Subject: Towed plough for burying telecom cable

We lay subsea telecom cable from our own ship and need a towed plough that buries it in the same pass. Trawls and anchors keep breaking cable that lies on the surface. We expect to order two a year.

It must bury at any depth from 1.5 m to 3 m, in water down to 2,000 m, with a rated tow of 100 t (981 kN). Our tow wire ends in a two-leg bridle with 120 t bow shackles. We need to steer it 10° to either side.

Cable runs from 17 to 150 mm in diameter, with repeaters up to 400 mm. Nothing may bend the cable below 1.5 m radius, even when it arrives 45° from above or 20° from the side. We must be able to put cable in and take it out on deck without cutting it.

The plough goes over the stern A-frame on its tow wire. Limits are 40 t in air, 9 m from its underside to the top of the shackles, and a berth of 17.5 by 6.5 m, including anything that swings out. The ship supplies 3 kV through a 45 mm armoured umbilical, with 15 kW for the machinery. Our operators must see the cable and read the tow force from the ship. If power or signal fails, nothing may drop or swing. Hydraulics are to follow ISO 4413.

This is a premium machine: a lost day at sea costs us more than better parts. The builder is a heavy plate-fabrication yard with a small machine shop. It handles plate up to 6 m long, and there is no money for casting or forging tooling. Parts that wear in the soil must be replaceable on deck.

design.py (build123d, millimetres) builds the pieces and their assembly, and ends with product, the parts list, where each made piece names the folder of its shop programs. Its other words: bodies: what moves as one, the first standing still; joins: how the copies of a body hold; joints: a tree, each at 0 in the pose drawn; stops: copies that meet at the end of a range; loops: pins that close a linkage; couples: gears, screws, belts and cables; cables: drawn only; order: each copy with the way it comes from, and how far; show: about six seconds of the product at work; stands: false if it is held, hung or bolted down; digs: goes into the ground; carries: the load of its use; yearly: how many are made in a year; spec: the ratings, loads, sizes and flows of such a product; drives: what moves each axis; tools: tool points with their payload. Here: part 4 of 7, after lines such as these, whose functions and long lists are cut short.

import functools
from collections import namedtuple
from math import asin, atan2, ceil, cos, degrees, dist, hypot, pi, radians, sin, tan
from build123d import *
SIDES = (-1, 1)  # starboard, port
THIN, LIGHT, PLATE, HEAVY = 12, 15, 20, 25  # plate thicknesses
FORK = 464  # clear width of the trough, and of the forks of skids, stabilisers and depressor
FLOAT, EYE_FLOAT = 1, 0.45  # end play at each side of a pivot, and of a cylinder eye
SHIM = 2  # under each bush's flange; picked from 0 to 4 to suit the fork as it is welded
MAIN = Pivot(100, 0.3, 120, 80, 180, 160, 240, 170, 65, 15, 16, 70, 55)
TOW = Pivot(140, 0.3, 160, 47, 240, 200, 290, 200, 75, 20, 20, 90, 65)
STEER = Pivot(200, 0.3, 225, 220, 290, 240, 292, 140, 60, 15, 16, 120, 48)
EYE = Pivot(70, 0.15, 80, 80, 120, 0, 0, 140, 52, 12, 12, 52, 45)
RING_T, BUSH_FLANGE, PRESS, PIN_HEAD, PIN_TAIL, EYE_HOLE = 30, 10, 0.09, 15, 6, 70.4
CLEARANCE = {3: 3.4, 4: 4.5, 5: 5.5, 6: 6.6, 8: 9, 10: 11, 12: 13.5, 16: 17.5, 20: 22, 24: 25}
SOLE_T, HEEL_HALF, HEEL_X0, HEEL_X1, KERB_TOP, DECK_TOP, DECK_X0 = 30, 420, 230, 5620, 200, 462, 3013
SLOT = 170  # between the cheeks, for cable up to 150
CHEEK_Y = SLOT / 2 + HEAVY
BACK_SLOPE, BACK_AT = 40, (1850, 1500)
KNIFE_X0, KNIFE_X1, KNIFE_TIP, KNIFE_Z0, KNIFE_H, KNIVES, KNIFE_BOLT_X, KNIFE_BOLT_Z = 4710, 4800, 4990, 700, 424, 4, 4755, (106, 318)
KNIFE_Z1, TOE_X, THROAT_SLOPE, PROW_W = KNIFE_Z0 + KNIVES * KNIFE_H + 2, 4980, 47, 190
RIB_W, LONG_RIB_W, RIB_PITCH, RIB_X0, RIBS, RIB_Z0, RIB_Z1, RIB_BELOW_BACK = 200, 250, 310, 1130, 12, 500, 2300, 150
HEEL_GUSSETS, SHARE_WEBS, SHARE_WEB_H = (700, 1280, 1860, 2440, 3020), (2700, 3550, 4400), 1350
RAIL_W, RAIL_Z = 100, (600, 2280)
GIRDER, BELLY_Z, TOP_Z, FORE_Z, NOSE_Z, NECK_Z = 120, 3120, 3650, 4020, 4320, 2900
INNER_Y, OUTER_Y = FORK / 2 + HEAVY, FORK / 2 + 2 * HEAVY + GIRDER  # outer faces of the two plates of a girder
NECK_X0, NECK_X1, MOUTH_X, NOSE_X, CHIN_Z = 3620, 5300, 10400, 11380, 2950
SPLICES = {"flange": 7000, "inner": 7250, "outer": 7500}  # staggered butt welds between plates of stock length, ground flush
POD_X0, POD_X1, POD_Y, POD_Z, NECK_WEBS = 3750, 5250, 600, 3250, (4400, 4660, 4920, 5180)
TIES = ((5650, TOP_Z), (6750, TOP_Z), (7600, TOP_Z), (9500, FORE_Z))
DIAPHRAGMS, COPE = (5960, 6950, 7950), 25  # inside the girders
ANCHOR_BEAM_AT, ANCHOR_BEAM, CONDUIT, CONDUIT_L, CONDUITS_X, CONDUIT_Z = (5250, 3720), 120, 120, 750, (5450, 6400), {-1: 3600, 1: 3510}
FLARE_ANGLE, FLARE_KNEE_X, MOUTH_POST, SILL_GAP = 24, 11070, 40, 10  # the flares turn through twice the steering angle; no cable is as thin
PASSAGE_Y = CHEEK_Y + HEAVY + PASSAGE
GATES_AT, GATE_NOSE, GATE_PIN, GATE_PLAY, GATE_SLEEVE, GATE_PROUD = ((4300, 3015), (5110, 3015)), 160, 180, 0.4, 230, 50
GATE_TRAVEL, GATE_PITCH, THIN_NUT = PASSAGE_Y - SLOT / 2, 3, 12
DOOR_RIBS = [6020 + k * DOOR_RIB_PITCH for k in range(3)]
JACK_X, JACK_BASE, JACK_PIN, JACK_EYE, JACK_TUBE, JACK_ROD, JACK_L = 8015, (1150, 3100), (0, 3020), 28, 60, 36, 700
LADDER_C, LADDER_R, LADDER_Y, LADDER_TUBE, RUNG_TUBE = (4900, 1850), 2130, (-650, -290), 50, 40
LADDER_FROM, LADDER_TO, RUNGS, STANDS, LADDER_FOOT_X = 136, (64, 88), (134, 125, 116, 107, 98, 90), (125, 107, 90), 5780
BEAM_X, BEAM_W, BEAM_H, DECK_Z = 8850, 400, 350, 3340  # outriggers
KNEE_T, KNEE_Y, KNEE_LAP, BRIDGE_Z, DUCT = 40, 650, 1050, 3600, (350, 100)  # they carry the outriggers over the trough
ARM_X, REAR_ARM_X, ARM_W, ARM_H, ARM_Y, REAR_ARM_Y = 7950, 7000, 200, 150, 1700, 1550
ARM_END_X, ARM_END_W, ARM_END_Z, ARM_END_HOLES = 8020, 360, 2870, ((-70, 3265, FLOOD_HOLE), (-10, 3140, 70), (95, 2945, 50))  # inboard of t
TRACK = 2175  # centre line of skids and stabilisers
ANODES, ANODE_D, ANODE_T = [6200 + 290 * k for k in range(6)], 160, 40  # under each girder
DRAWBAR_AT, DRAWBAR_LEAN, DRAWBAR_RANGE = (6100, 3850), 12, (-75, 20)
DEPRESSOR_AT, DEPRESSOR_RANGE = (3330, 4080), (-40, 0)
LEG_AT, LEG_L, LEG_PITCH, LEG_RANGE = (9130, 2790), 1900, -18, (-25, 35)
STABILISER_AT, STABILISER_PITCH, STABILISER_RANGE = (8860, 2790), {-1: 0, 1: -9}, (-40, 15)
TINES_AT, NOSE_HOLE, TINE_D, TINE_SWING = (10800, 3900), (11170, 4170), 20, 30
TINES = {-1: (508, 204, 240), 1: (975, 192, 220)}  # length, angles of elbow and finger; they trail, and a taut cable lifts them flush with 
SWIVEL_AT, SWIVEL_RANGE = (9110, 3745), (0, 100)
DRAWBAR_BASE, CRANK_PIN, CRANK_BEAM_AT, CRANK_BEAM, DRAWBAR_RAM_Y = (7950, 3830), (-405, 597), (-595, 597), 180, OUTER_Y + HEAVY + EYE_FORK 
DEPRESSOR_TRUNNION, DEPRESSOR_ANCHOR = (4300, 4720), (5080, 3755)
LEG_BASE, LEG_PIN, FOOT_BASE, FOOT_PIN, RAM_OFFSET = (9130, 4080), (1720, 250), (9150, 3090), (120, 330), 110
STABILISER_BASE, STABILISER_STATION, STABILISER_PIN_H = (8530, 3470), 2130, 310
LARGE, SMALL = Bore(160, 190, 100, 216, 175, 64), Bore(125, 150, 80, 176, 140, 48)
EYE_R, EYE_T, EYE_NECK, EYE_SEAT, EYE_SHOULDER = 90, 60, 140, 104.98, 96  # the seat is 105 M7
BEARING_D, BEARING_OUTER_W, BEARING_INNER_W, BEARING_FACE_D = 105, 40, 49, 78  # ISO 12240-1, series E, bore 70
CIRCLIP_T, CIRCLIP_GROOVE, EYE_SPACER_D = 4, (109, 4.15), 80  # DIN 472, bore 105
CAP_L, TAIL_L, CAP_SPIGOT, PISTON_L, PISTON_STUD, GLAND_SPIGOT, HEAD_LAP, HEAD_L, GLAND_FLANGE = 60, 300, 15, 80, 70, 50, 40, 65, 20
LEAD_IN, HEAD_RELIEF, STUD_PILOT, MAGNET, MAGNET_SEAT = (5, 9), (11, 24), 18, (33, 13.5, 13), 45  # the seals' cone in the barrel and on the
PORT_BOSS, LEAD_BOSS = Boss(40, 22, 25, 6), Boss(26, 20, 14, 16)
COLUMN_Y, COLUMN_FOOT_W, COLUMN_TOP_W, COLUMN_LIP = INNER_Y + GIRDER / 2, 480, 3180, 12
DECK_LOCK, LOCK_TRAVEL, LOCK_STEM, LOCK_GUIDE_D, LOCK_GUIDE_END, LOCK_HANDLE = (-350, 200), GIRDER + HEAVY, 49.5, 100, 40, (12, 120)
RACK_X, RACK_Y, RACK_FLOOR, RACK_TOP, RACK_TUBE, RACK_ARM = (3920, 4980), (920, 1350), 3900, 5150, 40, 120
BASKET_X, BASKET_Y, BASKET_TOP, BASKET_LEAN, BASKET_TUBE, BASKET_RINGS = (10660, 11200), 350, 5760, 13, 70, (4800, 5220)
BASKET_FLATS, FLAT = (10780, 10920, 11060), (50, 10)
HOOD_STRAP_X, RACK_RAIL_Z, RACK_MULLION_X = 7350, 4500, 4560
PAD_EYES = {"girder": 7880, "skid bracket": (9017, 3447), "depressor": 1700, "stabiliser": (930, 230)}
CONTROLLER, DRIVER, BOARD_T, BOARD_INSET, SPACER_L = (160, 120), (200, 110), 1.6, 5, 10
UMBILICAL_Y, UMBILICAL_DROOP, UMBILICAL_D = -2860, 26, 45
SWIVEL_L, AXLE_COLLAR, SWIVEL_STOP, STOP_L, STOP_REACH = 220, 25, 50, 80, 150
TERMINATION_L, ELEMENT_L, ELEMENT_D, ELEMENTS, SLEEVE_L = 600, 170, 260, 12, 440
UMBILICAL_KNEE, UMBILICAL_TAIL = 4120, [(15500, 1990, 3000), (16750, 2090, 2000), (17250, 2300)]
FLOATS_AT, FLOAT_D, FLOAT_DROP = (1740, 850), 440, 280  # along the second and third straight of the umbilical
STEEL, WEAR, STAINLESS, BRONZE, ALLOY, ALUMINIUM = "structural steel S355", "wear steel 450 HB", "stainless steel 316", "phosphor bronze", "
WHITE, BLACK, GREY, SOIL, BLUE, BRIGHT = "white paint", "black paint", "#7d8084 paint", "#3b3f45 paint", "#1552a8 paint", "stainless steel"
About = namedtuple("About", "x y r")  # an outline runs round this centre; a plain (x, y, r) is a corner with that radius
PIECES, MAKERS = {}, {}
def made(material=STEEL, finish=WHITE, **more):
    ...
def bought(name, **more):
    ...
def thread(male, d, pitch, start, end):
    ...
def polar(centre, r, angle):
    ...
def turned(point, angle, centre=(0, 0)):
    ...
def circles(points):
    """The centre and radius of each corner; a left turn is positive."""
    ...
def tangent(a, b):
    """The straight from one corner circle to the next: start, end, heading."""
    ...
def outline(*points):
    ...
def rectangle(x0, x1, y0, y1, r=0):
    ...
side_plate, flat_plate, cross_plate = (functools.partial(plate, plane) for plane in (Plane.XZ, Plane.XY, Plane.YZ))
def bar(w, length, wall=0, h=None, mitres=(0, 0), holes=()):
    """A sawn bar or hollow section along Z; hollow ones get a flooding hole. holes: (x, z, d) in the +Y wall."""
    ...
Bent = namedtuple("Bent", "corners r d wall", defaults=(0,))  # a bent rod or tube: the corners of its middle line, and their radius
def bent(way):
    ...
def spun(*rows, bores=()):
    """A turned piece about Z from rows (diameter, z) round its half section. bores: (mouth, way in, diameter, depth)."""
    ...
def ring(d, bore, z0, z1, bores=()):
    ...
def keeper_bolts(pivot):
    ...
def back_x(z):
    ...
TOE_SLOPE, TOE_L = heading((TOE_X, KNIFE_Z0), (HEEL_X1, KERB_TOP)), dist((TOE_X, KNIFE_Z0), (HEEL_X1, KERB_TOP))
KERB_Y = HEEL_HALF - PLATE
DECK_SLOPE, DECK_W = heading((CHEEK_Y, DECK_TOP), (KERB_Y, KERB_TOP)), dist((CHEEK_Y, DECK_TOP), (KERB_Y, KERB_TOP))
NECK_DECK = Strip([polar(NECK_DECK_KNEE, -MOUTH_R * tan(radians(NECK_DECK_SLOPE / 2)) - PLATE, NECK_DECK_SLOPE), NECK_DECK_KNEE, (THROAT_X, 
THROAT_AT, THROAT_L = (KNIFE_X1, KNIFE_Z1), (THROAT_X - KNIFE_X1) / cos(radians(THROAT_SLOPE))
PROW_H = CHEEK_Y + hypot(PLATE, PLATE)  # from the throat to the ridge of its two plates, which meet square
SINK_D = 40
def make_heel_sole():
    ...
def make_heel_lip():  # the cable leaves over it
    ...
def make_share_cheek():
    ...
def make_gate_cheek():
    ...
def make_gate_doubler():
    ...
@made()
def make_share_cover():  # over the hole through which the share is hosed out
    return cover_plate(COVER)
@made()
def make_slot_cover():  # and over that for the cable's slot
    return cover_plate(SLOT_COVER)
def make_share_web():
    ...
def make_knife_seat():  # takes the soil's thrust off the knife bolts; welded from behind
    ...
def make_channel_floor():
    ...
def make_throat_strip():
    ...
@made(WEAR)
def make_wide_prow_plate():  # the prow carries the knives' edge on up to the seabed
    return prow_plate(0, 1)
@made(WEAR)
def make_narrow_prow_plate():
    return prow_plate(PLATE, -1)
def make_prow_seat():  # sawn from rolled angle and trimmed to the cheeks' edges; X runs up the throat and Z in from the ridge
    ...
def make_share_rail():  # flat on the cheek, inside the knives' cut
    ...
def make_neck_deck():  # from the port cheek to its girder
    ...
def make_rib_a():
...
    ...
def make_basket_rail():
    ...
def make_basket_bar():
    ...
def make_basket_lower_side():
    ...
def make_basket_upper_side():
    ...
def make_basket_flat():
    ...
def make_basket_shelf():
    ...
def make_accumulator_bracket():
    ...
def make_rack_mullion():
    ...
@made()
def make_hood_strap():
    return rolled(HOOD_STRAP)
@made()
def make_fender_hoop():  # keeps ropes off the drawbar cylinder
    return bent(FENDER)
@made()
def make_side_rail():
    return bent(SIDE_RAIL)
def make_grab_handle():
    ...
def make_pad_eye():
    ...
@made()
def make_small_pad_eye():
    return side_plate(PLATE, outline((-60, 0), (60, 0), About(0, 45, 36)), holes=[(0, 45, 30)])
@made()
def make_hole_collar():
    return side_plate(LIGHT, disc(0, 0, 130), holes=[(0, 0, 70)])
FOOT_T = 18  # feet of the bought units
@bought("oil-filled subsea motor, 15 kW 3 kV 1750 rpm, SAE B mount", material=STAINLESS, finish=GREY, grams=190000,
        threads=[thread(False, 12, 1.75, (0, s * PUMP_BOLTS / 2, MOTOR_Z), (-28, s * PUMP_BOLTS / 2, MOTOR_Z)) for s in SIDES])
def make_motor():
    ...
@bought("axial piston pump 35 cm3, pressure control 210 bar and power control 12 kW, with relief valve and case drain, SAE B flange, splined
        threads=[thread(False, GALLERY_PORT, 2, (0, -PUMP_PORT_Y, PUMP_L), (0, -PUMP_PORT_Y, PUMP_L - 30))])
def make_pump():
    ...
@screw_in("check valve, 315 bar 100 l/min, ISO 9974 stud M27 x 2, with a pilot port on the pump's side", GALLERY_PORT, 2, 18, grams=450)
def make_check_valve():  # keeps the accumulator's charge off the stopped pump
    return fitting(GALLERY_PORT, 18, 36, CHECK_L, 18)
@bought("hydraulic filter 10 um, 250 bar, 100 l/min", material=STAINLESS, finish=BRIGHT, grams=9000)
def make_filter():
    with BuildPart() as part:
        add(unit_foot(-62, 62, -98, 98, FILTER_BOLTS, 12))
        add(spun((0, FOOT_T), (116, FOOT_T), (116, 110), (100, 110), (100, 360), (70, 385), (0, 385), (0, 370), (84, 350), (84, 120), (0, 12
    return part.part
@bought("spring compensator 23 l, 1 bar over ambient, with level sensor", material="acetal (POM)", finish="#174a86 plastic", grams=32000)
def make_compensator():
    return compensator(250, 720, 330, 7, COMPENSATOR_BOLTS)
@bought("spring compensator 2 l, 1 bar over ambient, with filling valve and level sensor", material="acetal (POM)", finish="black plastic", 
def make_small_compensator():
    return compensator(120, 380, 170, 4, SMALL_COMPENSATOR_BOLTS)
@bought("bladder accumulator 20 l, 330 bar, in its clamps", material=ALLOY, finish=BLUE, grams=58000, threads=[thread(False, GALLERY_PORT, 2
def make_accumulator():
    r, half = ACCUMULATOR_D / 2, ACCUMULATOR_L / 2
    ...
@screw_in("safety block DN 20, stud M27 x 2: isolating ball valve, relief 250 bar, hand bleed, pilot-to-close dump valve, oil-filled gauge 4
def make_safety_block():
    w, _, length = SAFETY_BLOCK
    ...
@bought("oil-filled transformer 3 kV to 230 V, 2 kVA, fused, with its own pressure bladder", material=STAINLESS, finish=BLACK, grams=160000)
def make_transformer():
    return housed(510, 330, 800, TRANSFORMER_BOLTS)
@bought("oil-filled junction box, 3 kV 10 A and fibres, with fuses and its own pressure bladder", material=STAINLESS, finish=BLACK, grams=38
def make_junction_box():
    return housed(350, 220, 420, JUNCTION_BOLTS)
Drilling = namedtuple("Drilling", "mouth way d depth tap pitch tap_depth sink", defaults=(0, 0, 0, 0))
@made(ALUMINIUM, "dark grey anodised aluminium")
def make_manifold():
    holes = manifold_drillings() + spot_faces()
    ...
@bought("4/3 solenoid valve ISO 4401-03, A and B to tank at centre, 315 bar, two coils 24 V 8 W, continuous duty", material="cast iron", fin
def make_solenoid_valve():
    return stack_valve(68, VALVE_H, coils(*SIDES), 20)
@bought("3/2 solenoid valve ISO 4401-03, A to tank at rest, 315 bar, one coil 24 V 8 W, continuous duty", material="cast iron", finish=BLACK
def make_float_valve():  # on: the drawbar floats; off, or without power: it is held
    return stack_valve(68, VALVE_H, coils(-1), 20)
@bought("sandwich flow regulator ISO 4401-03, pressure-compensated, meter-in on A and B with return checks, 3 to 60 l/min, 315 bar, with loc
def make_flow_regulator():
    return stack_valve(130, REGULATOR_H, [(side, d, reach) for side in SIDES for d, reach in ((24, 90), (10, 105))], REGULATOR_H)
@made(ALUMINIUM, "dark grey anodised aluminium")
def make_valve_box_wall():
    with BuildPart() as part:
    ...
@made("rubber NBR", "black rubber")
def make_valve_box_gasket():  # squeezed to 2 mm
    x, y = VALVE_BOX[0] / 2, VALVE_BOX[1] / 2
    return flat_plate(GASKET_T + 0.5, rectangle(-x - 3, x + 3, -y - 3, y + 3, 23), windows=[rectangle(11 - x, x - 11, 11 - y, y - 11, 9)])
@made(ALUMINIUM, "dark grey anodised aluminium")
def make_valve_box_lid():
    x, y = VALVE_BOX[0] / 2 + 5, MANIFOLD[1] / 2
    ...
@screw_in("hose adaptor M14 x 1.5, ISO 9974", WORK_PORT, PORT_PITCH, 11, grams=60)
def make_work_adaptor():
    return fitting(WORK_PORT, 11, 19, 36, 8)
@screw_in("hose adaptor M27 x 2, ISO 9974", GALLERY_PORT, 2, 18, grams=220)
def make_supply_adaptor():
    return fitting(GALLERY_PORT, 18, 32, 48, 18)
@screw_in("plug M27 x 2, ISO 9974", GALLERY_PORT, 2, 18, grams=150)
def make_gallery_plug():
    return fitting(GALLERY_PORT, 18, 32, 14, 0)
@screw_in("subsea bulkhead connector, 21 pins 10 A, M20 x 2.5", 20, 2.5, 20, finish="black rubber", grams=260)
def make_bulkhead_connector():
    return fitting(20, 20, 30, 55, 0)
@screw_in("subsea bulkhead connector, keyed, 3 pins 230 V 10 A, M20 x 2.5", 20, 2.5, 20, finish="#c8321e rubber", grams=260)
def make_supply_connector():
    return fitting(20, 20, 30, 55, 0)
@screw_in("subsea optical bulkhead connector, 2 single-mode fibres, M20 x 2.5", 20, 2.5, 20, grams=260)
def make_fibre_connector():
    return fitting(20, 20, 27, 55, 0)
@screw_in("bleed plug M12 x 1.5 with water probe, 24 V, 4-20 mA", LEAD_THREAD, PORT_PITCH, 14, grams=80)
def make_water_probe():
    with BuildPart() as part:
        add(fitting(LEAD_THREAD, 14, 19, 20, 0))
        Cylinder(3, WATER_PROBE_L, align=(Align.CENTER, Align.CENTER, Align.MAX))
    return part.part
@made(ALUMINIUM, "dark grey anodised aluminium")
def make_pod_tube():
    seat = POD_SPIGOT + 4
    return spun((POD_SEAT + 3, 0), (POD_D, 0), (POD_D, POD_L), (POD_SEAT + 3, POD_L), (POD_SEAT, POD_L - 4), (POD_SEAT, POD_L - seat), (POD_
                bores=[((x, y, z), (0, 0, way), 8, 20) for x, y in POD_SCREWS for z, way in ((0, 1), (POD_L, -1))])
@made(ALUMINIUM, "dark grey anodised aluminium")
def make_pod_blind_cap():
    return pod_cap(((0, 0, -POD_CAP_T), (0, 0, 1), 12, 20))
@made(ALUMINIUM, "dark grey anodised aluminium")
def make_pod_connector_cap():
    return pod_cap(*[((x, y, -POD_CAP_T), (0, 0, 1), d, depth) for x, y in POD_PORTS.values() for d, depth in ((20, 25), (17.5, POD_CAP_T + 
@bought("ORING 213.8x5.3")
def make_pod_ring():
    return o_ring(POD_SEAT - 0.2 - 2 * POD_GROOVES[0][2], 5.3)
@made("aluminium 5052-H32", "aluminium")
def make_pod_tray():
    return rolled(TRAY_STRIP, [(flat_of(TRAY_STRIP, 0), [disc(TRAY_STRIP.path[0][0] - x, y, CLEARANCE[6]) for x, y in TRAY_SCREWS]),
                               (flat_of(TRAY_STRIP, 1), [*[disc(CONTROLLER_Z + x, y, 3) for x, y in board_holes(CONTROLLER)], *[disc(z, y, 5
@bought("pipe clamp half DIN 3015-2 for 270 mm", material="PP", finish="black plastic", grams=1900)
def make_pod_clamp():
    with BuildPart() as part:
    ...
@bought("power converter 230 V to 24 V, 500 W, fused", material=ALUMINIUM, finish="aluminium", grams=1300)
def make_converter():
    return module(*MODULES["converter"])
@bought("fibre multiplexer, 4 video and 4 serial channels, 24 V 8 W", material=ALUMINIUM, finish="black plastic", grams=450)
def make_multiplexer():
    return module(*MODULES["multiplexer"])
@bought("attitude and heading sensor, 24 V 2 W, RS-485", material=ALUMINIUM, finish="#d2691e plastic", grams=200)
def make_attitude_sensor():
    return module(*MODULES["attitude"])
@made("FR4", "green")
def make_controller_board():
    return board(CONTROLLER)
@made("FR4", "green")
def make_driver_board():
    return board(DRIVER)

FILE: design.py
@bought("hexagon spacer M3 x 10, male and female", material="brass C360", finish="brass", threads=[thread(True, 3, 0.5, (0, 0, 0), (0, 0, -6)), thread(False, 3, 0.5, (0, 0, SPACER_L), (0, 0, 3))])
def make_board_spacer():
    with BuildPart() as part:
        with BuildSketch():
            RegularPolygon(2.75, 6, major_radius=False)
        extrude(amount=SPACER_L)
        Cylinder(1.5, 6, align=(Align.CENTER, Align.CENTER, Align.MAX))
        with Locations((0, 0, SPACER_L)):
            Hole(1.5, SPACER_L - 3)
    return part.part


# ---------------------------------------------------------------- sensors, tines and umbilical
TINE_SENSOR = "subsea rotary sensor +-30 deg with return spring and stops, 24 V 1 W, 4-20 mA"
TINE_HUB, TINE_SOCKET, TINE_ARM_Y, TINE_TIP_Y, TINE_BEND, TINE_PIN, TINE_PIN_Z, VANE = 75, 40, 216, 200, 50, 6, -58, (38, 8, 15, 30)
AXLE_Y, AXLE_L = -TRACK - FORK / 2 - HEAVY, AXLE_COLLAR + SWIVEL_L + 2 * (BUSH_FLANGE + FLOAT)
SWIVEL_Y, UMBILICAL_AT = AXLE_Y - (AXLE_COLLAR + AXLE_L) / 2, polar(SWIVEL_AT, (MAIN.boss + HEAVY) / 2, -UMBILICAL_DROOP)

UMBILICAL_BOLTS, UMBILICAL_ROOT, TERMINATION_T = [polar((0, 0), 98, 45 + 90 * k) for k in range(4)], SWIVEL_Y + SWIVEL_L / 2 - UMBILICAL_Y, 20
SOCKET_FLOOR, NECK_D, SHELL_GAP, SHELL_SCREW, SHOULDER_GAP = 200, 110, 1, (75, 18, 75), 12
COLLAR, GROOVE, LIP_D = (150, 26, 44), (160, 18, 52), 122  # across, from z, to z: each element rocks 6 degrees on the collar before it, and locks at a radius of 1.6 m


LOOKING = Pos(0, 0, 135) * Rot(0, 45, 0)  # a camera or lamp on its bracket, set to look down at the cable


def on_stud(d, length):
    """A round housing on a tilt bracket, whose M12 stud has a lock nut."""
    with BuildPart() as part:
        add(fitting(12, 12, 40, 25, 0))
        Cylinder(18, LOOKING.position.Z, align=(Align.CENTER, Align.CENTER, Align.MIN))
        add(LOOKING * Pos(-length / 2, 0, 0) * Rot(0, 90, 0) * spun((0, 0), (d - 20, 0), (d - 10, 8), (d - 10, length - 35), (d, length - 35), (d, length), (d - 24, length), (d - 24, length - 6), (0, length - 6)))
    return part.part


@screw_in("subsea camera, 24 V 5 W, on a locking pan and tilt bracket", 12, 1.75, 12, grams=2500)
def make_camera():
    return on_stud(100, 210)


@screw_in("subsea LED lamp, 24 V 40 W, on a locking pan and tilt bracket", 12, 1.75, 12, finish="dark grey anodised aluminium", grams=1500)
def make_lamp():
    return on_stud(120, 130)


@screw_in("scanning sonar with depth sensor, 24 V 10 W", 12, 1.75, 14, finish="black plastic", grams=6000)
def make_sonar():
    return spun((0, -14), (12, -14), (12, 0), (150, 0), (150, 250), (170, 250), (170, 340), (140, 380), (80, 400), (0, 400))


@bought("acoustic beacon, 24 V 5 W, in its clamp", material=ALUMINIUM, finish="#3a3f66 paint", grams=7000)
def make_beacon():
    with BuildPart() as part:
        add(Plane((-300, -60, 0), z_dir=(1, 0, 0)) * spun((0, 0), (96, 0), (96, 520), (110, 520), (110, 600), (70, 630), (0, 630)))
        with Locations(*[(x, 0, -30) for x, _ in BEACON_BOLTS]):
            Box(50, FOOT_T, 120, align=(Align.CENTER, Align.MAX, Align.CENTER))
        with Locations(*[Plane((x, -FOOT_T, z), z_dir=(0, -1, 0)) for x, z in BEACON_BOLTS]):
            Hole(CLEARANCE[12] / 2, FOOT_T)
    return part.part


def vane(angle=0):
    return Rot(0, 0, angle) * rectangle(0, VANE[0], -VANE[1] / 2, VANE[1] / 2)


@bought(TINE_SENSOR, material=STAINLESS, finish="black plastic", grams=1800)
def make_tine_sensor():
    with BuildPart() as part:
        add(spun((40.1, 0), (150, 0), (150, 14), (92, 14), (92, 70), (0, 70), (0, 46), (40.1, 46), bores=[((x, y, 0), (0, 0, 1), CLEARANCE[10], 14) for x, y in TINE_SCREWS]))
        with BuildSketch(Plane.XY.offset(VANE[2] - 0.1)):
            Circle(28.1)
            add(outline((0, 0), turned((VANE[0] + 2, -VANE[1] / 2), -TINE_SWING), (VANE[0] + 8, 0), turned((VANE[0] + 2, VANE[1] / 2), TINE_SWING)))
            for s in SIDES:
                add(vane(s * TINE_SWING))
        extrude(amount=VANE[3] - VANE[2] + 0.2, mode=Mode.SUBTRACT)
    return part.part


@bought(TINE_SENSOR, material=STAINLESS, finish=BRIGHT, grams=900)
def make_tine_shaft():
    with BuildPart() as part:
        add(spun((TINE_D + 0.1, -TINE_HUB), (40, -TINE_HUB), (40, VANE[2]), (56, VANE[2]), (56, VANE[3]), (40, VANE[3]), (40, 45), (0, 45), (0, TINE_SOCKET - TINE_HUB), (TINE_D + 0.1, TINE_SOCKET - TINE_HUB),
                 bores=[((20, 0, TINE_PIN_Z), (-1, 0, 0), TINE_PIN, 40)]))
        with BuildSketch(Plane.XY.offset(VANE[2])):
            add(vane())
        extrude(amount=VANE[3] - VANE[2])
    return part.part


def tine_way(s):
    r, *angles = TINES[s]
    (u, w), (x, z), y = *(polar((0, 0), r, angle) for angle in angles), s * TINE_ARM_Y
    return Bent([(0, s * (OUTER_Y - TINE_HUB + TINE_SOCKET), 0), (0, y, 0), (u, y, w), (x, y, z), (x, -s * TINE_TIP_Y, z)], TINE_BEND, TINE_D)


def tine_pin_hole(s):
    x, z = polar((0, 0), 1, TINE_SWING)
    return Drilling((x * TINE_D / 2, s * (OUTER_Y + TINE_PIN_Z), z * TINE_D / 2), (-x, 0, -z), TINE_PIN, TINE_D + 3)


def tine(s):
    hole = tine_pin_hole(s)
    with BuildPart() as part:
        add(bent(tine_way(s)))
        with Locations(Plane(hole.mouth, z_dir=-Vector(hole.way))):
            Hole(hole.d / 2, hole.depth)
    return part.part


@made(STAINLESS, BRIGHT)
def make_tine():
    return tine(-1)


@made(STAINLESS, BRIGHT)
def make_long_tine():
    return tine(1)


@made(STAINLESS, BRIGHT)
def make_swivel_axle():  # the termination swings up on it, toward the ship
    d = MAIN.pin - MAIN.play
    return spun((0, -HEAVY), (MAIN.pin, -HEAVY), (MAIN.pin, 0), (MAIN.spigot, 0), (MAIN.spigot, AXLE_COLLAR), (d, AXLE_COLLAR), (d, AXLE_L - 3), (d - 4, AXLE_L), (0, AXLE_L), bores=[((0, 0, AXLE_L), (0, 0, -1), 24, 50)])


@made()
def make_swivel_boss():
    return boss(MAIN, SWIVEL_L)


@made()
def make_swivel_stop():
    return bar(SWIVEL_STOP, STOP_L)


@made()
def make_umbilical_bracket():
    return cross_plate(HEAVY, outline((UMBILICAL_ROOT, -STOP_REACH), (UMBILICAL_ROOT, STOP_REACH), About(0, 0, 130)), holes=[(0, 0, 152), *spread((0, 0), UMBILICAL_BOLTS, 16)])


@made()
def make_umbilical_gusset():
    r = MAIN.boss / 2
    return side_plate(PLATE, outline((r, 135), (r, 50), (0, 50), (0, r + 15)), holes=[(0, 0, MAIN.boss)])


def collar(length, bore):
    d, z0, z1 = COLLAR
    return [(NECK_D, length + z0), (d, length + z0), (d, length + z1), (bore, length + z1)]


@bought("termination for a 45 mm armoured umbilical, 3 kV", material=STAINLESS, finish=BRIGHT, grams=42000)
def make_termination():
    bore = UMBILICAL_D + 10
    return spun((0, -300), (130, -300), (150, -280), (150, 0), (240, 0), (240, TERMINATION_T), (150, TERMINATION_T), (150, 240), (NECK_D, 290), *collar(TERMINATION_L, bore), (bore, SOCKET_FLOOR), (0, SOCKET_FLOOR),
                bores=[((x, y, 0), (0, 0, 1), CLEARANCE[16], TERMINATION_T) for x, y in UMBILICAL_BOLTS])


def restrictor_half(outside, far_end, gap=0):
    """Two of these are screwed together, loose round the collar of the element before."""
    (d, z0, z1), (x, seat, z) = GROOVE, SHELL_SCREW
    with BuildPart() as part:
        add(spun((LIP_D, 0), *outside, *far_end, (far_end[-1][0], z1), (d, z1), (d, z0), (LIP_D, z0),
                 bores=[((x, 0, z), (0, 1, 0), CLEARANCE[12], seat), ((x, seat, z), (0, 1, 0), 20, ELEMENT_D), ((-x, 0, z), (0, 1, 0), 12, 30)]))
        split(bisect_by=Plane((0, gap / 2, 0), z_dir=(0, 1, 0)))
    return part.part


def necked(length):
    return [(NECK_D, length - SHOULDER_GAP), *collar(length, UMBILICAL_D + 10)]


def element():
    d = ELEMENT_D
    return restrictor_half([(d - 50, 0), (d, 25), (d, 85), (d - 50, 110), (d - 70, 110), (d - 70, ELEMENT_L - SHOULDER_GAP)], necked(ELEMENT_L))


def shell(name, colour):
    x, _, z = SHELL_SCREW
    return bought(f"half shell of a {name}, with threaded insert", material="TPU", finish=f"{colour} plastic", threads=[thread(False, 12, 1.75, (-x, SHELL_GAP / 2, z), (-x, 30, z))])


@shell("yellow bend restrictor element 260", "#e8b416")
def make_yellow_restrictor():
    return element()


@shell("white bend restrictor element 260", "#eeeeea")
def make_white_restrictor():
    return element()


SLEEVE_OUTSIDE = [(215, 0), (235, 15), (215, SLEEVE_L - 40), (170, SLEEVE_L - SHOULDER_GAP)]


@shell("bend stiffener 230 x 440", "#8a3526")
def make_restrictor_sleeve():
    return restrictor_half(SLEEVE_OUTSIDE, necked(SLEEVE_L))


@shell("bend stiffener 230 x 440 that grips a 45 mm umbilical", "#8a3526")
def make_restrictor_tip():
    return restrictor_half(SLEEVE_OUTSIDE, [(UMBILICAL_D, SLEEVE_L - SHOULDER_GAP)], SHELL_GAP)


RESTRICTOR = [TERMINATION_L + k * ELEMENT_L for k in range(ELEMENTS)] + [TERMINATION_L + ELEMENTS * ELEMENT_L + k * SLEEVE_L for k in range(2)]
UMBILICAL_PATH = [polar(UMBILICAL_AT, HEAVY / 2 + RESTRICTOR[-1] + GROOVE[2], -UMBILICAL_DROOP), (*polar(UMBILICAL_AT, UMBILICAL_KNEE, -UMBILICAL_DROOP), 1400), *UMBILICAL_TAIL]
FLOAT_SCREWS = [(40, s * 45) for s in SIDES]


@bought("armoured umbilical 45 mm, three cores 3 kV 10 A, earth, two instrument cores and fibres", material="TPU", finish="#d9b84a plastic", grams=19000)
def make_umbilical():
    corners = circles(UMBILICAL_PATH)
    straights = [tangent(a, b) for a, b in zip(corners, corners[1:])]
    with BuildPart() as part:
        with BuildLine(Plane.XZ) as line:
            for k, (start, end, way) in enumerate(straights):
                Line(start, end)
                for onward, _, _ in straights[k + 1:k + 2]:
                    TangentArc(end, onward, tangent=polar((0, 0), 1, way))
        with BuildSketch(Plane(line.wire() @ 0, z_dir=line.wire() % 0)):
            Circle(UMBILICAL_D / 2)
        sweep(path=line.wire())
    return part.part


@bought("half shell of an umbilical float 440, with threaded inserts", material="foam", finish="#e8c03a plastic", threads=[thread(False, 12, 1.75, (-x, SHELL_GAP / 2, z), (-x, 30, z)) for x, z in FLOAT_SCREWS])
def make_float_half():
    with BuildPart() as part:
        with Locations((0, 0, -FLOAT_DROP)):
            Sphere(FLOAT_D / 2, rotation=(0, 0, 180))
        with BuildSketch(Plane.XZ):
            add(rectangle(-65, 65, -110, 70, 25))
        extrude(amount=36, both=True)
        split(bisect_by=Plane((0, SHELL_GAP / 2, 0), z_dir=(0, 1, 0)))
        with Locations(Plane.YZ):
            Hole(UMBILICAL_D / 2)
        with Locations(*[Plane((x, 36, z), z_dir=(0, 1, 0)) for x, z in FLOAT_SCREWS]):
            CounterBoreHole(CLEARANCE[12] / 2, 10, 36 - SHELL_SCREW[1])
        with Locations(*[Plane((-x, 0, z), z_dir=(0, -1, 0)) for x, z in FLOAT_SCREWS]):
            Hole(6, 30)
    return part.part


ANODE_SEAT = 25


@bought("sacrificial disc anode 160 x 40, Al-Zn-In alloy, -1.05 V, with a toothed steel insert", material="aluminium", finish="aluminium", grams=1900)
def make_anode():
    return spun((CLEARANCE[16], 0), (ANODE_D - 60, 0), (ANODE_D - 60, 5), (ANODE_D, 5), (ANODE_D - 20, ANODE_T), (60, ANODE_T), (60, ANODE_SEAT), (CLEARANCE[16], ANODE_SEAT))


# ---------------------------------------------------------------- fasteners, all A4 stainless; screws, pistons and glands go in with thread locker
HEXAGONS = {10: (16, 6.4), 12: (18, 7.5), 16: (24, 10), 20: (30, 12.5), 24: (36, 15)}  # across flats, head


def hex_bolt(d, length):
    with BuildPart() as part:
        with BuildSketch():
            RegularPolygon(HEXAGONS[d][0] / 2, 6, major_radius=False)
        extrude(amount=HEXAGONS[d][1])
        Cylinder(d / 2, length, align=(Align.CENTER, Align.CENTER, Align.MAX))
    return part.part


def cap_screw(d, length, head_d):
    with BuildPart() as part:
        Cylinder(head_d / 2, d, align=(Align.CENTER, Align.CENTER, Align.MIN))
        Cylinder(d / 2, length, align=(Align.CENTER, Align.CENTER, Align.MAX))
        with BuildSketch(Plane.XY.offset(d)):
            RegularPolygon(0.4 * d, 6, major_radius=False)
        extrude(amount=-0.55 * d, mode=Mode.SUBTRACT)
    return part.part


def fastener(name, **more):
    return bought(name, material=STAINLESS, finish=BRIGHT, **more)


@fastener("ISO4017 M12x30")
def make_bolt_m12():
    return hex_bolt(12, 30)


@fastener("ISO4017 M16x40")
def make_bolt_m16():
    return hex_bolt(16, 40)


@fastener("ISO4017 M20x45")
def make_tow_keeper_bolt():
    return hex_bolt(20, 45)


DOOR_BOLT_TURNS = 21  # until it is out of its lug


@fastener("ISO4017 M20x50")
def make_door_bolt():
    return hex_bolt(20, 50)


@fastener("ISO4017 M24x300")
def make_gate_screw():
    return hex_bolt(24, 300)


@fastener("ISO4035 M24")
def make_thin_nut():
    with BuildPart() as part:
        with BuildSketch():
            RegularPolygon(HEXAGONS[24][0] / 2, 6, major_radius=False)
            Circle(24 / 2, mode=Mode.SUBTRACT)
        extrude(amount=THIN_NUT)
    return part.part


@fastener("ISO4017 M12x35")
def make_gate_nut_bolt():
    return hex_bolt(12, 35)


@fastener("ISO4017 M12x16")
def make_hood_bolt():
    return hex_bolt(12, 16)


@fastener("hexagon head tie bolt M12 x 370", threads=[thread(True, 12, 1.75, (0, 0, -320), (0, 0, -370))])
def make_clamp_bolt():
    return hex_bolt(12, 370)


@fastener("ISO4017 M12x45")
def make_accumulator_bolt():
    return hex_bolt(12, 45)


@fastener("ISO4017 M10x220")
def make_lid_bolt():
    return hex_bolt(10, 220)


@fastener("ISO4017 M10x30")
def make_sensor_bolt():
    return hex_bolt(10, 30)


@fastener("ISO4017 M24x50")
def make_buffer_bolt():
    return hex_bolt(24, 50)


@fastener("ISO4762 M12x120")
def make_manifold_screw():
    return cap_screw(12, 120, 18)


@fastener("ISO4762 M5x60")
def make_valve_screw():
    return cap_screw(5, 60, 8.5)


@fastener("ISO4762 M5x100")
def make_stack_screw():
    return cap_screw(5, 100, 8.5)


@fastener("ISO4762 M8x60")
def make_pod_screw():
    return cap_screw(8, 60, 13)


@fastener("ISO4762 M6x20")
def make_tray_screw():
    return cap_screw(6, 20, 10)


@fastener("ISO4762 M6x20")
def make_trunnion_screw():
    return cap_screw(6, 20, 10)


@fastener("ISO4762 M4x20")
def make_magnet_screw():
    return cap_screw(4, 20, 7)


@fastener("ISO4762 M5x10")
def make_module_screw():
    return cap_screw(5, 10, 8.5)


@fastener("ISO4762 M3x6")
def make_board_screw():
    return cap_screw(3, 6, 5.5)


@fastener("ISO4762 M12x40")
def make_socket_screw():
    return cap_screw(12, 40, 18)


@fastener("socket shoulder screw 24 x 22, M20", threads=[thread(True, 20, 2.5, (0, 0, 0), (0, 0, -HEAVY))])
def make_door_hinge_screw():
    shoulder = PLATE + 2 * FLOAT
    return spun((0, -HEAVY), (20, -HEAVY), (20, 0), (24, 0), (24, shoulder), (36, shoulder), (36, shoulder + 16), (12, shoulder + 16), (12, shoulder + 8), (0, shoulder + 8))


@fastener("countersunk socket screw M20 x 65", threads=[thread(True, 20, 2.5, (0, 0, -11), (0, 0, -65))])
def make_tooth_screw():
    return spun((0, -65), (20, -65), (20, -10), (SINK_D - 1, -0.5), (12, -0.5), (12, -7), (0, -7))


@fastener("coiled spring pin 6 x 40")
def make_tine_pin():
    return ring(TINE_PIN, 3, -20, 20)


@fastener("coiled spring pin 12 x 120")
def make_lock_handle():
    d, length = LOCK_HANDLE
    return ring(d, d / 2, -length / 2, length / 2)


# ---------------------------------------------------------------- where each copy goes, in the order of assembly
# A plate that closes a box is welded to what lies inside through plug holes, which are filled and left out
X, Y, Z = Vector(1, 0, 0), Vector(0, 1, 0), Vector(0, 0, 1)
HERE, FAR = Location(), 9000
SIDE_NAME = {-1: "starboard", 1: "port"}

AT, BODIES, JOINS, JOINTS, LOOPS, COUPLES, STOPS, DRIVES = {title: [] for title in PIECES}, {"chassis": []}, [], [], [], [], [], []


def pitched(at, pitch=0, y=0):
    return Pos(at[0], y, at[1]) * Rot(0, -pitch, 0)


def facing(origin, z_dir, x_dir=None):
    return Location(Plane(origin, x_dir or (Y if abs(Vector(z_dir).normalized().X) > 0.99 else X), z_dir))


def way_xz(angle):
    return Vector(cos(radians(angle)), 0, sin(radians(angle)))


def point(frame, *xyz):
    return [round(v, 3) for v in (frame * Pos(*xyz)).position]


def direction(frame, way):
    return [round(v, 5) for v in ((frame * Pos(way)).position - frame.position).normalized()]


def mirrored_flat(side, z):
    """A flat plate drawn for the port side is turned over for starboard."""
    return Pos(0, 0, z) * Rot(0 if side > 0 else 180, 0, 0)


class Bench:
    """A list of assembly steps, in the frame of one link."""

    def __init__(self, name, body, frame=HERE, steps=None):
        self.name, self.body, self.frame, self.steps = name, body, frame, [] if steps is None else steps

    def within(self, frame, body=None):
        return Bench(self.name, body or self.body, self.frame * frame, self.steps)

    def aside(self, name, frame=HERE, body=None):
        return Bench(name, body or self.body, self.frame * frame)

    def enter(self, make, places, **joins):
        copies = []
        for place in places if isinstance(places, list) else [places]:
            AT[make.title].append(self.frame * place)
            copies.append(f"{make.title}-{len(AT[make.title])}")
        BODIES.setdefault(self.body, []).extend(copies)
        JOINS.extend([copy, other, kind] for kind, others in joins.items() for other in others for copy in copies)
        return copies

    def step(self, copies, way, travel=FAR):
        """way: where the copies come from, or a list of straight moves from their place outward."""
        way_in = {"path": [[round(v * move.length, 2) for v in direction(self.frame, move)] for move in way]} if isinstance(way, list) else {"from": direction(self.frame, way), "travel": travel}
        self.steps.append({"put": list(copies), **(way_in if self.steps else {})})
        return copies

    def put(self, make, places, way=Z, travel=FAR, **joins):
        return self.step(self.enter(make, places, **joins), way, travel)

    def stretch_in(self, make, places):
        self.steps.append({"put": self.enter(make, places), "in_place": "opened"})

    def screw(self, make, pattern, z, travel=150):
        return self.put(make, [Pos(x, y, z) for x, y in pattern], Z, travel)

    def fit(self, other, way, travel=FAR):
        self.steps.append({"group": other.name, "steps": other.steps})
        self.step([f"@{other.name}"], way, travel)


def pin_seat(at, y, side, keeper_way):
    return facing((at[0], y, at[1]), side * Y, way_xz(keeper_way))


def weld_ring(bench, make, seat, plate_copy):
    return bench.within(seat).put(make, HERE, Z, 100, weld=plate_copy)


def weld_lugs(bench, make, place, base, way=Z):
    return [bench.within(place).put(make, Pos(0, s * LUG_Y, 0), way, weld=base) for s in SIDES]


def weld_sleeves(bench, at, y, offset, plates, lugs, way):
    """Two sleeves tie the lugs of a cylinder eye at y + offset to a main fork that is centred on y. plates, lugs: at -Y and +Y."""
    for side, plate_copy, lug in zip(SIDES, plates, lugs):
        make = {0: make_middle_sleeve, RAM_OFFSET: make_short_sleeve, -RAM_OFFSET: make_long_sleeve}[side * offset]
        bench.put(make, facing((at[0], y + side * FORK / 2, at[1]), -side * Y), way, weld=plate_copy + lug)


def press_bushes(bench, pivot, place, length, boss_copy, packing=SHIM):
    make_shim, make_bush, make_seal = {MAIN: (make_pivot_shim, make_pivot_bush, make_pivot_seal), TOW: (make_drawbar_shim, make_drawbar_bush, make_drawbar_seal),
                                       STEER: (make_steering_shim, make_steering_bush, make_steering_seal)}[pivot]
    for side in SIDES:
        mouth = bench.within(place * facing((0, 0, side * (length / 2 + packing)), side * Z))
        if packing:
            mouth.put(make_shim, Pos(0, 0, -SHIM / 2), Z, 40)
        mouth.put(make_bush, HERE, Z, pivot.bush_l + 40, press=boss_copy)
        mouth.stretch_in(make_seal, HERE)
    if pivot is not TOW:
        bench.within(place).put(make_grease_nipple, facing((pivot.boss / 2, 0, 0), X), X, 15)


def pin_in(bench, seat, make, pivot, body=None, keeper_out=(70 * Z,)):
    make_keeper, make_bolt = {MAIN: (make_pivot_keeper, make_bolt_m16), TOW: (make_tow_keeper, make_tow_keeper_bolt), STEER: (make_steering_keeper, make_bolt_m16), EYE: (make_ram_keeper, make_bolt_m12)}[pivot]
    here = bench.within(seat, body)
    copy = here.put(make, HERE, Z, round(make().bounding_box().size.Z) + 10)
    here.put(make_keeper, Pos(0, 0, pivot.keeper_t / 2), [25 * X, *keeper_out])
    here.screw(make_bolt, keeper_bolts(pivot), pivot.keeper_t, 60)
    return copy


def hinge(name, on, moves, frame, at, axis, **more):
    JOINTS.append({"name": name, "type": "hinge", "on": on, "moves": moves, "at": point(frame, *at), "axis": direction(frame, axis), **more})


ACROSS = facing((0, 0, 0), Y)  # lays a turned piece along Y
HUB = facing((0, 0, 0), Y, Z)  # and a boss, with its nipple up
DOOR_LUG_X = (PLATE + HEAVY) / 2 + FLOAT
RIDGE, TOE = pitched(THROAT_AT, THROAT_SLOPE) * Pos(0, 0, -PROW_H), pitched((TOE_X, KNIFE_Z0), TOE_SLOPE)
plough = Bench("plough", "chassis")


def weld_share():
    sole, throat = plough.put(make_heel_sole, HERE), plough.within(pitched(THROAT_AT, THROAT_SLOPE))
    cheek = {1: plough.put(make_share_cheek, Pos(0, CHEEK_Y - HEAVY / 2, 0), Y, weld=sole)}
    plough.put(make_share_web, [Pos(x, 0, SOLE_T) for x in SHARE_WEBS], -Y, weld=sole + cheek[1])
    between = plough.put(make_channel_floor, HERE, -Y, weld=cheek[1]) + throat.put(make_throat_strip, Pos(0, 0, PLATE / 2 + 5), -Y, weld=cheek[1])
    between += plough.put(make_knife_seat, Pos(KNIFE_X0 - HEAVY / 2, 0, 0), -Y, weld=cheek[1])
    between += plough.put(make_socket_roof, Pos(0, 0, SOLE_T + SLOT + HEAVY / 2), -Y, weld=cheek[1])
    between += plough.within(TOE).put(make_toe_seat, Pos(0, 0, -HEAVY / 2), -Y, weld=cheek[1])
    cheek[-1] = plough.put(make_gate_cheek, Pos(0, HEAVY / 2 - CHEEK_Y, 0), -Y, weld=sole + between)
    plough.put(make_gate_doubler, [pitched(at, 0, -CHEEK_Y - HEAVY / 2) for at in GATES_AT], -Y, weld=cheek[-1])
    plough.put(make_heel_lip, Pos(HEEL_X0 - SOLE_T / 2, 0, SOLE_T / 2) * ACROSS, -X, weld=sole)
    for s in SIDES:
        base = sole + cheek[s]
        short_ribs = (make_rib_a, make_rib_b, make_rib_c, make_rib_d, make_rib_e, make_rib_f)
        seats = [Pos(RIB_X0 + k * RIB_PITCH, s * (CHEEK_Y + PLATE / 2), RIB_Z0) for k in range(RIBS)]
        ribs = [copy for make, seat in zip(short_ribs, seats) for copy in plough.enter(make, seat, weld=cheek[s])]
        plough.step(ribs + plough.enter(make_long_rib, seats[len(short_ribs):], weld=cheek[s]), s * Y)
        plough.put(make_share_rail, pitched((back_x(RAIL_Z[0]), RAIL_Z[0]), BACK_SLOPE) * lengthwise(0, s * (CHEEK_Y + PLATE / 2), -RAIL_W / 2), s * Y, weld=cheek[s])
        hand = Rot(0, 0, 0 if s > 0 else 180)
        plough.put(make_heel_liner, [Pos(x, s * (CHEEK_Y + THIN / 2), 0) for x in HEEL_GUSSETS[:-1]], s * Y, weld=base)
        gussets = plough.put(make_heel_gusset, [Pos(x, 0, 0) * hand for x in HEEL_GUSSETS], s * Y, weld=base)
        end = plough.put(make_heel_end, Pos(HEEL_X0 + PLATE / 2, 0, 0) * hand, s * Y, weld=base)
        nose = plough.put(make_heel_nose, Pos(HEEL_X1 - PLATE / 2, 0, 0) * hand, X, weld=base)
        kerb = plough.put(make_heel_kerb, Pos(0, s * (KERB_Y + PLATE / 2), 0), s * Y, weld=sole + gussets + end + nose)
        plough.put(make_heel_deck, Pos(0, s * CHEEK_Y, DECK_TOP) * Rot(s * DECK_SLOPE, 0, 0) * mirrored_flat(s, LIGHT / 2), s * Y, weld=cheek[s] + kerb + gussets[-1:])
    deck = plough.put(make_neck_deck, Pos(0, CHEEK_Y + NECK_DECK.width / 2, 0), Y, weld=cheek[1])
    plough.within(RIDGE).put(make_prow_seat, HERE, -Z, weld=cheek[1] + cheek[-1])
    return cheek, deck


def weld_chassis(cheek, deck):
    neck, aft_inner, fore_inner, aft, fore, belly = {}, {}, {}, {}, {}, {}
    neck[1] = plough.put(make_neck_floor, Pos(0, 0, NECK_Z - PLATE / 2), Y, weld=cheek[1])
    webs = plough.put(make_neck_web, [Pos(x, 0, 0) for x in NECK_WEBS], Y, weld=cheek[1] + neck[1] + deck)
    wall_y = INNER_Y - HEAVY / 2
    aft_inner[1] = plough.put(make_aft_inner_side, Pos(0, wall_y, 0), Y, weld=neck[1] + webs + deck)
    inside = {1: plough.put(make_neck_gusset, [Pos(x, COLUMN_Y, 0) for x in NECK_WEBS], Y, weld=aft_inner[1] + neck[1])}
    fore_inner[1] = plough.put(make_fore_inner_side, Pos(0, wall_y, 0), Y, weld=aft_inner[1])
    anchor = plough.put(make_anchor_beam, facing((ANCHOR_BEAM_AT[0], -FORK / 2, ANCHOR_BEAM_AT[1]), Y), Z, weld=aft_inner[1])
    aft_ties, fore_ties = list(anchor), plough.put(make_bridge_web, [Pos(x, 0, 0) for x in KNEES_X], Z, weld=fore_inner[1])
    fore_ties += plough.put(make_bridge_plate, [Pos(0, 0, z) for z in (BRIDGE_Z + HEAVY / 2, BRIDGE_TOP - HEAVY / 2)], -Y, weld=fore_inner[1] + fore_ties)
    fore_ties += plough.put(make_trough_roof, HERE, Z, weld=fore_inner[1])
    for x, z in TIES:
        ties, wall = (aft_ties, aft_inner) if x < SPLICES["inner"] else (fore_ties, fore_inner)
        ties += plough.put(make_trough_tie, Pos(x, 0, z - PLATE / 2 - 5), Z, weld=wall[1])
    for x in DOOR_RIBS:
        plough.put(make_door_hinge_lug, Pos(x + DOOR_LUG_X, 0, 0), -Y, weld=(aft_inner if x < SPLICES["inner"] else fore_inner)[1])
    aft_inner[-1] = plough.put(make_gate_inner_side, Pos(0, -wall_y, 0), -Y, weld=aft_ties)
    fore_inner[-1] = plough.put(make_fore_inner_side, Pos(0, -wall_y, 0), -Y, weld=aft_inner[-1] + fore_ties)
    belly[-1] = plough.put(make_gate_belly_flange, Pos(0, -COLUMN_Y, 0), -Y, weld=aft_inner[-1] + fore_inner[-1])
    belly[1] = plough.put(make_belly_flange, Pos(0, COLUMN_Y, 0), Y, weld=aft_inner[1] + fore_inner[1])
    inside[-1] = plough.put(make_passage_roof, Pos(0, -COLUMN_Y, 0), -Y, weld=aft_inner[-1] + belly[-1])
    passage = plough.put(make_passage_wall, Pos(0, -PASSAGE_Y - HEAVY / 2, 0), [-500 * Z, -FAR * Y], weld=inside[-1] + belly[-1])
    neck[-1] = plough.put(make_gate_floor, mirrored_flat(-1, NECK_Z - PLATE / 2), -Y, weld=passage)
    weld_sleeves(plough, DEPRESSOR_ANCHOR, 0, 0, (aft_inner[-1], aft_inner[1]), weld_lugs(plough, make_anchor_lug, HERE, anchor), Z)
    for s in SIDES:
        weld_ring(plough, make_pivot_ring, pin_seat(DEPRESSOR_AT, s * (INNER_Y + RING_T), s, 120), aft_inner[s])
        weld_ring(plough, make_tow_ring, pin_seat(DRAWBAR_AT, s * (FORK / 2 - RING_T), -s, -90), aft_inner[s])
        flare = plough.put(make_port_bellmouth_flare if s > 0 else make_starboard_bellmouth_flare, HERE, X, weld=fore_inner[s])
        flare += plough.put(make_bellmouth_sill, Pos(0, s * (OUTER_Y - HEAVY - MOUTH_SILL.width / 2), 0), s * Y, weld=flare)
        place, inner = Pos(0, s * COLUMN_Y, 0), aft_inner[s] + fore_inner[s]
        top = plough.put(make_aft_flange, place, s * Y, weld=aft_inner[s])
        flanges = plough.put(make_fore_flange, place, s * Y, weld=top + inner) + belly[s]
        rear, front = (plough.put(make_girder_diaphragm, [Pos(x, 0, 0) * place for x in xs], s * Y, weld=wall + belly[s]) for xs, wall in ((DIAPHRAGMS[:2], aft_inner[s]), (DIAPHRAGMS[2:], fore_inner[s])))
        tall = plough.put(make_tall_diaphragm, [Pos(x, 0, 0) * place for x in KNEES_X], s * Y, weld=fore_inner[s] + belly[s])
        front += tall + plough.put(make_girder_stiffener, Pos(0, 0, BRIDGE_Z + HEAVY / 2) * place, s * Y, weld=fore_inner[s] + tall)
        place = Pos(0, s * (OUTER_Y - HEAVY / 2), 0)
        aft[s] = plough.put(make_aft_outer_side if s > 0 else make_gate_outer_side, place, s * Y, weld=top + flanges + rear + neck[s] + inside[s])
        fore[s] = plough.put(make_fore_outer_side, place, s * Y, weld=aft[s] + flanges + front + flare)
        plough.put(make_mouth_post, Pos(NOSE_X + MOUTH_POST / 2, s * (OUTER_Y - 3), 0), X, weld=fore[s])
        plough.put(make_conduit, [facing((x, s * (OUTER_Y + CONDUIT / 2), CONDUIT_Z[s]), X, -Y) for x in CONDUITS_X], s * Y, weld=aft[s])
        weld_ring(plough, make_tow_ring, pin_seat(DRAWBAR_AT, s * (OUTER_Y + RING_T), s, -90), aft[s])
    plough.put(make_door_lock_lug, [Pos(x - DOOR_LUG_X, 0, 0) for x in DOOR_RIBS], -Z, 200, weld=belly[-1])
    plough.put(make_bellmouth_roof, HERE, Z, weld=fore[-1] + fore[1])
    plough.put(make_cross_duct, facing((BEAM_X, OUTER_Y, FORE_Z + DUCT[1] / 2), -Y), Z, weld=fore[-1] + fore[1])
    return neck, aft, fore, passage


def along_side(s, x, z):
    """Lays a hollow section outward from the chassis side, with its holes up."""
    return facing((x, s * OUTER_Y, z), s * Y, -s * X)


def skid_seat(s, at, keeper_way, proud=0):
    return pin_seat(at, s * (TRACK + FORK / 2 + HEAVY + proud), s, keeper_way)


RING_KEEPERS = {"leg": -60, "stabiliser": -120, "foot": 90}


def weld_side(s, neck, aft, fore, passage):
    ends = plough.put(make_neck_end, [Pos(x, 0, 0) * Rot(0, 0, 0 if s > 0 else 180) for x in (POD_X0 + LIGHT / 2, POD_X1 - LIGHT / 2)], s * Y, weld=neck + aft)
    wall = plough.put(make_neck_wall if s > 0 else make_gate_wall, Pos(0, s * (POD_Y - LIGHT / 2), 0), s * Y, weld=neck + ends)
    if s < 0:
        plough.put(make_gate_sleeve, [crosswise(x, -POD_Y, z) for x, z in GATES_AT], -Y, weld=passage + aft + wall)
    shelf = plough.put(make_neck_shelf, mirrored_flat(s, POD_Z - LIGHT / 2), s * Y, weld=aft + wall)
    beam = plough.put(make_outrigger, along_side(s, BEAM_X, DECK_Z - BEAM_H / 2), s * Y, weld=fore)
    knees = [plough.put(make_outrigger_knee, Pos(x, 0, 0) * Rot(0, 0, 0 if s > 0 else 180), s * Y, weld=fore + beam) for x in KNEES_X]
    arm = plough.put(make_deck_arm, along_side(s, ARM_X, DECK_Z - ARM_H / 2), s * Y, weld=fore)
    arm_end = plough.put(make_deck_arm_end, Pos(ARM_END_X, s * (ARM_Y + LIGHT / 2), 0), s * Y, weld=arm)
    if s < 0:
        plough.put(make_deck_tab, Pos(ARM_X, 0, DECK_Z - PLATE / 2), -Y, weld=arm_end)
    else:
        plough.put(make_jack_lug, Pos(JACK_X - DOOR_LUG_X, 0, 0), -Z, 300, weld=arm)
        plough.put(make_rear_deck_arm, along_side(s, REAR_ARM_X, DECK_Z - ARM_H / 2), Y, weld=aft)
    plough.put(make_drawbar_ram_lug, Pos(0, s * (DRAWBAR_RAM_Y - LUG_Y), 0), Z, weld=fore + knees[0] + arm)
    plough.put(make_drawbar_ram_lug, Pos(0, s * (DRAWBAR_RAM_Y + LUG_Y), 0), Z, weld=knees[0] + arm)
    plates = {t: plough.put(make, Pos(0, s * TRACK + t * (FORK + HEAVY) / 2, 0), s * Y, weld=beam) for t, make in ((-s, make_inner_skid_bracket), (s, make_outer_skid_bracket))}
    for t in SIDES:
        for name, at in (("leg", LEG_AT), ("stabiliser", STABILISER_AT)):
            weld_ring(plough, make_pivot_ring, pin_seat(at, s * TRACK + t * (FORK / 2 + HEAVY + RING_T), t, RING_KEEPERS[name]), plates[t])
    for make, at, offset, way in ((make_leg_base_lug, LEG_BASE, -s * RAM_OFFSET, X), (make_foot_base_lug, FOOT_BASE, s * RAM_OFFSET, X), (make_stabiliser_base_lug, STABILISER_BASE, 0, -X)):
        weld_sleeves(plough, at, s * TRACK, offset, (plates[-1], plates[1]), weld_lugs(plough, make, Pos(0, s * TRACK + offset, 0), beam, way), way)
    plough.put(make_pad_eye, facing((PAD_EYES["girder"], s * (OUTER_Y - HEAVY / 2), BELLY_Z), -Z), -Z, 200, weld=fore)
    plough.put(make_pad_eye, skid_seat(s, PAD_EYES["skid bracket"], 90), s * Y, weld=plates[s])
    return shelf, plates[s]


def weld_ladder(outer):
    stands = plough.put(make_ladder_stand, [pitched(LADDER_C, angle, -OUTER_Y - LIGHT / 2) for angle in STANDS], -Y, weld=outer)
    foot = plough.put(make_ladder_foot, Pos(LADDER_FOOT_X, 0, 0), -Y, weld=outer)
    ladder = plough.aside("ladder")
    rails = ladder.put(make_inner_ladder_rail, pitched(LADDER_C, LADDER_TO[1], LADDER_Y[1]))
    rungs = ladder.put(make_ladder_rung, [pitched(LADDER_C, angle) * facing((LADDER_R, LADDER_Y[0] + LADDER_TUBE / 2, 0), Y) for angle in RUNGS], -Y, weld=rails)
    ladder.put(make_outer_ladder_rail, pitched(LADDER_C, LADDER_TO[0], LADDER_Y[0]), -Y, weld=rungs + foot)
    JOINS.extend([rungs[RUNGS.index(angle)], stand, "weld"] for angle, stand in zip(STANDS, stands))
    plough.fit(ladder, [100 * Z, -FAR * Y])


def lengthwise(x, y, z):
    return facing((x, y, z), X, Z)


def crosswise(x, y, z):
    return facing((x, y, z), Y)


def weld_basket(outers):
    deck = plough.put(make_basket_deck, Pos(0, 0, NOSE_Z + LIGHT / 2), Z, weld=outers)
    half, top = BASKET_TUBE / 2, BASKET_TOP - BASKET_TUBE / 2
    front, rear, sides, rails = {}, {}, {}, []
    for s in SIDES:
        y = s * BASKET_Y
        front[s] = plough.put(make_basket_front_post, Pos(BASKET_X[1], y, BASKET_FOOT), Z, weld=deck)
        rear[s] = plough.put(make_basket_rear_post, pitched((BASKET_X[0], BASKET_FOOT), BASKET_LEAN, y), Z, weld=deck)
        sides[s] = [copy for make, z in zip((make_basket_lower_side, make_basket_upper_side), BASKET_RINGS) for copy in plough.put(make, lengthwise(basket_ring_start(z), y, z) * Rot(0, 0, 180), s * Y, weld=front[s] + rear[s])]
    plough.put(make_basket_shelf, Pos(0, 0, SHELF_TOP - THIN / 2), Z, weld=sides[-1][1:] + sides[1][1:])
    for s in SIDES:
        rails += plough.put(make_basket_rail, facing((BASKET_X[1] + half, s * BASKET_Y, top), -X, Z), Z, weld=front[s] + rear[s])
        plough.put(make_basket_flat, [Pos(x, s * (BASKET_Y + half + FLAT[1] / 2), BASKET_FOOT) for x in BASKET_FLATS], s * Y, weld=deck + sides[s] + rails[-1:])
    bars = plough.put(make_basket_bar, [crosswise(BASKET_X[1], half - BASKET_Y, z) for z in BASKET_RINGS], X, weld=front[-1] + front[1])
    plough.put(make_basket_flat, [Pos(BASKET_X[1] + half + FLAT[1] / 2, s * BASKET_Y / 3, BASKET_FOOT) * Rot(0, 0, 90) for s in SIDES], X + Z, weld=deck + bars)
    plough.put(make_basket_bar, [pitched((basket_rear(z), z), BASKET_LEAN) * crosswise(0, half - BASKET_Y, 0) for z in BASKET_RINGS], -X, weld=rear[-1] + rear[1])
    roof = plough.put(make_basket_bar, [crosswise(x, half - BASKET_Y, top) for x in (basket_rear(top), 10700, BASKET_X[1])], Z, weld=rails)
    plough.put(make_grab_handle, Pos((basket_rear(top) + 10700) / 2, 0, BASKET_TOP), Z, weld=roof[:2])


def weld_rack(shelf, outer):
    plough.put(make_accumulator_bracket, Pos(0, OUTER_Y + LIGHT / 2, 0), Y, weld=outer)
    half, posts, bearers, rails = RACK_TUBE / 2, {}, [], []
    for x in RACK_X:
        arm = plough.put(make_rack_arm, along_side(1, x, POD_Z + RACK_ARM / 2), Y, weld=shelf + outer)
        for y in RACK_Y:
            posts[x, y] = plough.put(make_rack_post, Pos(x, y, RACK_FOOT), Z, weld=arm)
        bearers += plough.put(make_rack_bar, crosswise(x, RACK_Y[0] + half, RACK_FLOOR - THIN - half), Z, weld=[posts[x, y][0] for y in RACK_Y])
    plough.put(make_rack_floor, Pos(0, 0, RACK_FLOOR - THIN / 2), Z, weld=bearers)
    for y in RACK_Y:
        pair = [posts[x, y][0] for x in RACK_X]
        sides = plough.put(make_rack_side_rail, [lengthwise(RACK_X[0] + half, y, z) for z in (RACK_FLOOR + 80, RACK_RAIL_Z)], Z, weld=pair)
        mullion = plough.put(make_rack_mullion, Pos(RACK_MULLION_X, y, RACK_RAIL_Z + half), Z, weld=sides[1:])
        rails += plough.put(make_rack_rail, lengthwise(RACK_X[0] - half, y, RACK_TOP - half), Z, weld=pair + mullion)
    plough.put(make_rack_bar, [crosswise(x, RACK_Y[0] + half, RACK_TOP - half) for x in RACK_X], Z, weld=rails)


def fit_bearing(bench, eye):
    bench.put(make_eye_bearing, ACROSS, -Y, press=eye)
    bench.put(make_eye_circlip, crosswise(0, -(BEARING_OUTER_W + CIRCLIP_T) / 2, 0), -Y, snap=eye)
    for s in SIDES:
        bench.put(make_eye_spacer, facing((0, 0, 0), s * Y), s * Y)


def build_ram(name, ram, frame, parts):
    """One cylinder, built on the bench; parts: its own barrel, rod and probe."""
    make_barrel, make_rod, make_probe = parts
    make_cap, make_head, make_gland, make_piston, make_piston_seal, make_rod_seal, make_scraper, make_ring = {
        LARGE: (make_large_cap, make_large_head, make_large_gland, make_large_piston, make_large_piston_seal, make_large_rod_seal, make_large_scraper, make_large_gland_ring),
        SMALL: (make_small_cap, make_small_head, make_small_gland, make_small_piston, make_small_piston_seal, make_small_rod_seal, make_small_scraper, make_small_gland_ring)}[ram.size]
    make_stud_ring, make_backup_ring = (make_large_stud_ring, make_large_backup_ring) if ram.size is LARGE else (make_small_stud_ring, make_small_backup_ring)
    start, end, rod_z, r = ram.tube_z, ram.tube_z + ram.tube_l, ram.drawn - EYE_NECK - ram.rod_l, ram.size.barrel / 2
    outside = Bench(f"{name} cylinder", f"{name} barrel", frame)
    tube = outside.put(make_barrel, Pos(0, 0, start))
    end_cap = outside.put(make_tail_cap if ram.trunnion else make_cap, Pos(0, 0, start), -Z, weld=tube)
    mount = outside.put(make_trunnion_block, HERE, Z, weld=tube) if ram.trunnion else outside.put(make_ram_eye, HERE, -Z, weld=end_cap)
    outside.put(make_head, Pos(0, 0, end), Z, weld=tube)
    ports, lead = [facing((r, 0, start + z), X, Y) for z in port_places(ram)], facing((r, 0, start + LEAD_Z), X)
    outside.put(make_port_boss, ports, X, weld=tube)
    outside.put(make_lead_boss, lead, X, weld=end_cap)
    if not ram.trunnion:
        fit_bearing(outside, mount)
    outside.put(make_probe, Pos(0, 0, start + CAP_SPIGOT))
    inside = outside.aside(f"{name} rod set", body=f"{name} rod")
    shaft = inside.put(make_rod, Pos(0, 0, rod_z))
    eye = inside.put(make_ram_eye, Pos(0, 0, ram.drawn) * Rot(0, 180, 0), Z, weld=shaft)
    fit_bearing(inside.within(Pos(0, 0, ram.drawn)), eye)
    sealed = outside.aside(f"{name} gland set", Pos(0, 0, end))
    sealed.put(make_gland, HERE)
    for make, place in ((make_rod_seal, HERE), (make_scraper, HERE), (make_backup_ring, Pos(0, 0, GLAND_RING[1])), (make_ring, Pos(0, 0, sum(GLAND_RING[:2]) / 2))):
        sealed.stretch_in(make, place)
    inside.fit(sealed, -Z)
    dressed = inside.aside(f"{name} piston set", Pos(0, 0, rod_z - PISTON_L))
    plunger = dressed.put(make_piston, HERE)
    dressed.stretch_in(make_piston_seal, HERE)
    dressed.stretch_in(make_stud_ring, Pos(0, 0, sum(STUD_RING[:2]) / 2))
    recess = dressed.within(facing((0, 0, MAGNET_SEAT), -Z))
    recess.put(make_position_magnet, HERE)
    recess.screw(make_magnet_screw, MAGNET_SCREWS, MAGNET[2])
    inside.fit(dressed, -Z)
    outside.fit(inside, Z)
    valves = [make_drawbar_valve] * 2 if ram is DRAWBAR_RAM else [make_yielding_valve if ram is DEPRESSOR_RAM else make_holding_valve, make_holding_valve]
    for make, port in zip(valves, ports):
        outside.put(make, port * Pos(0, 0, PORT_BOSS.height) * Rot(0, 0, 90), X)
    outside.put(make_lead_connector, lead * Pos(0, 0, LEAD_BOSS.height), X)
    RAMS[name] = Mounted(ram, frame, tube + plunger, mount)
    return outside


Mounted = namedtuple("Mounted", "ram frame by mount")
RAMS = {}
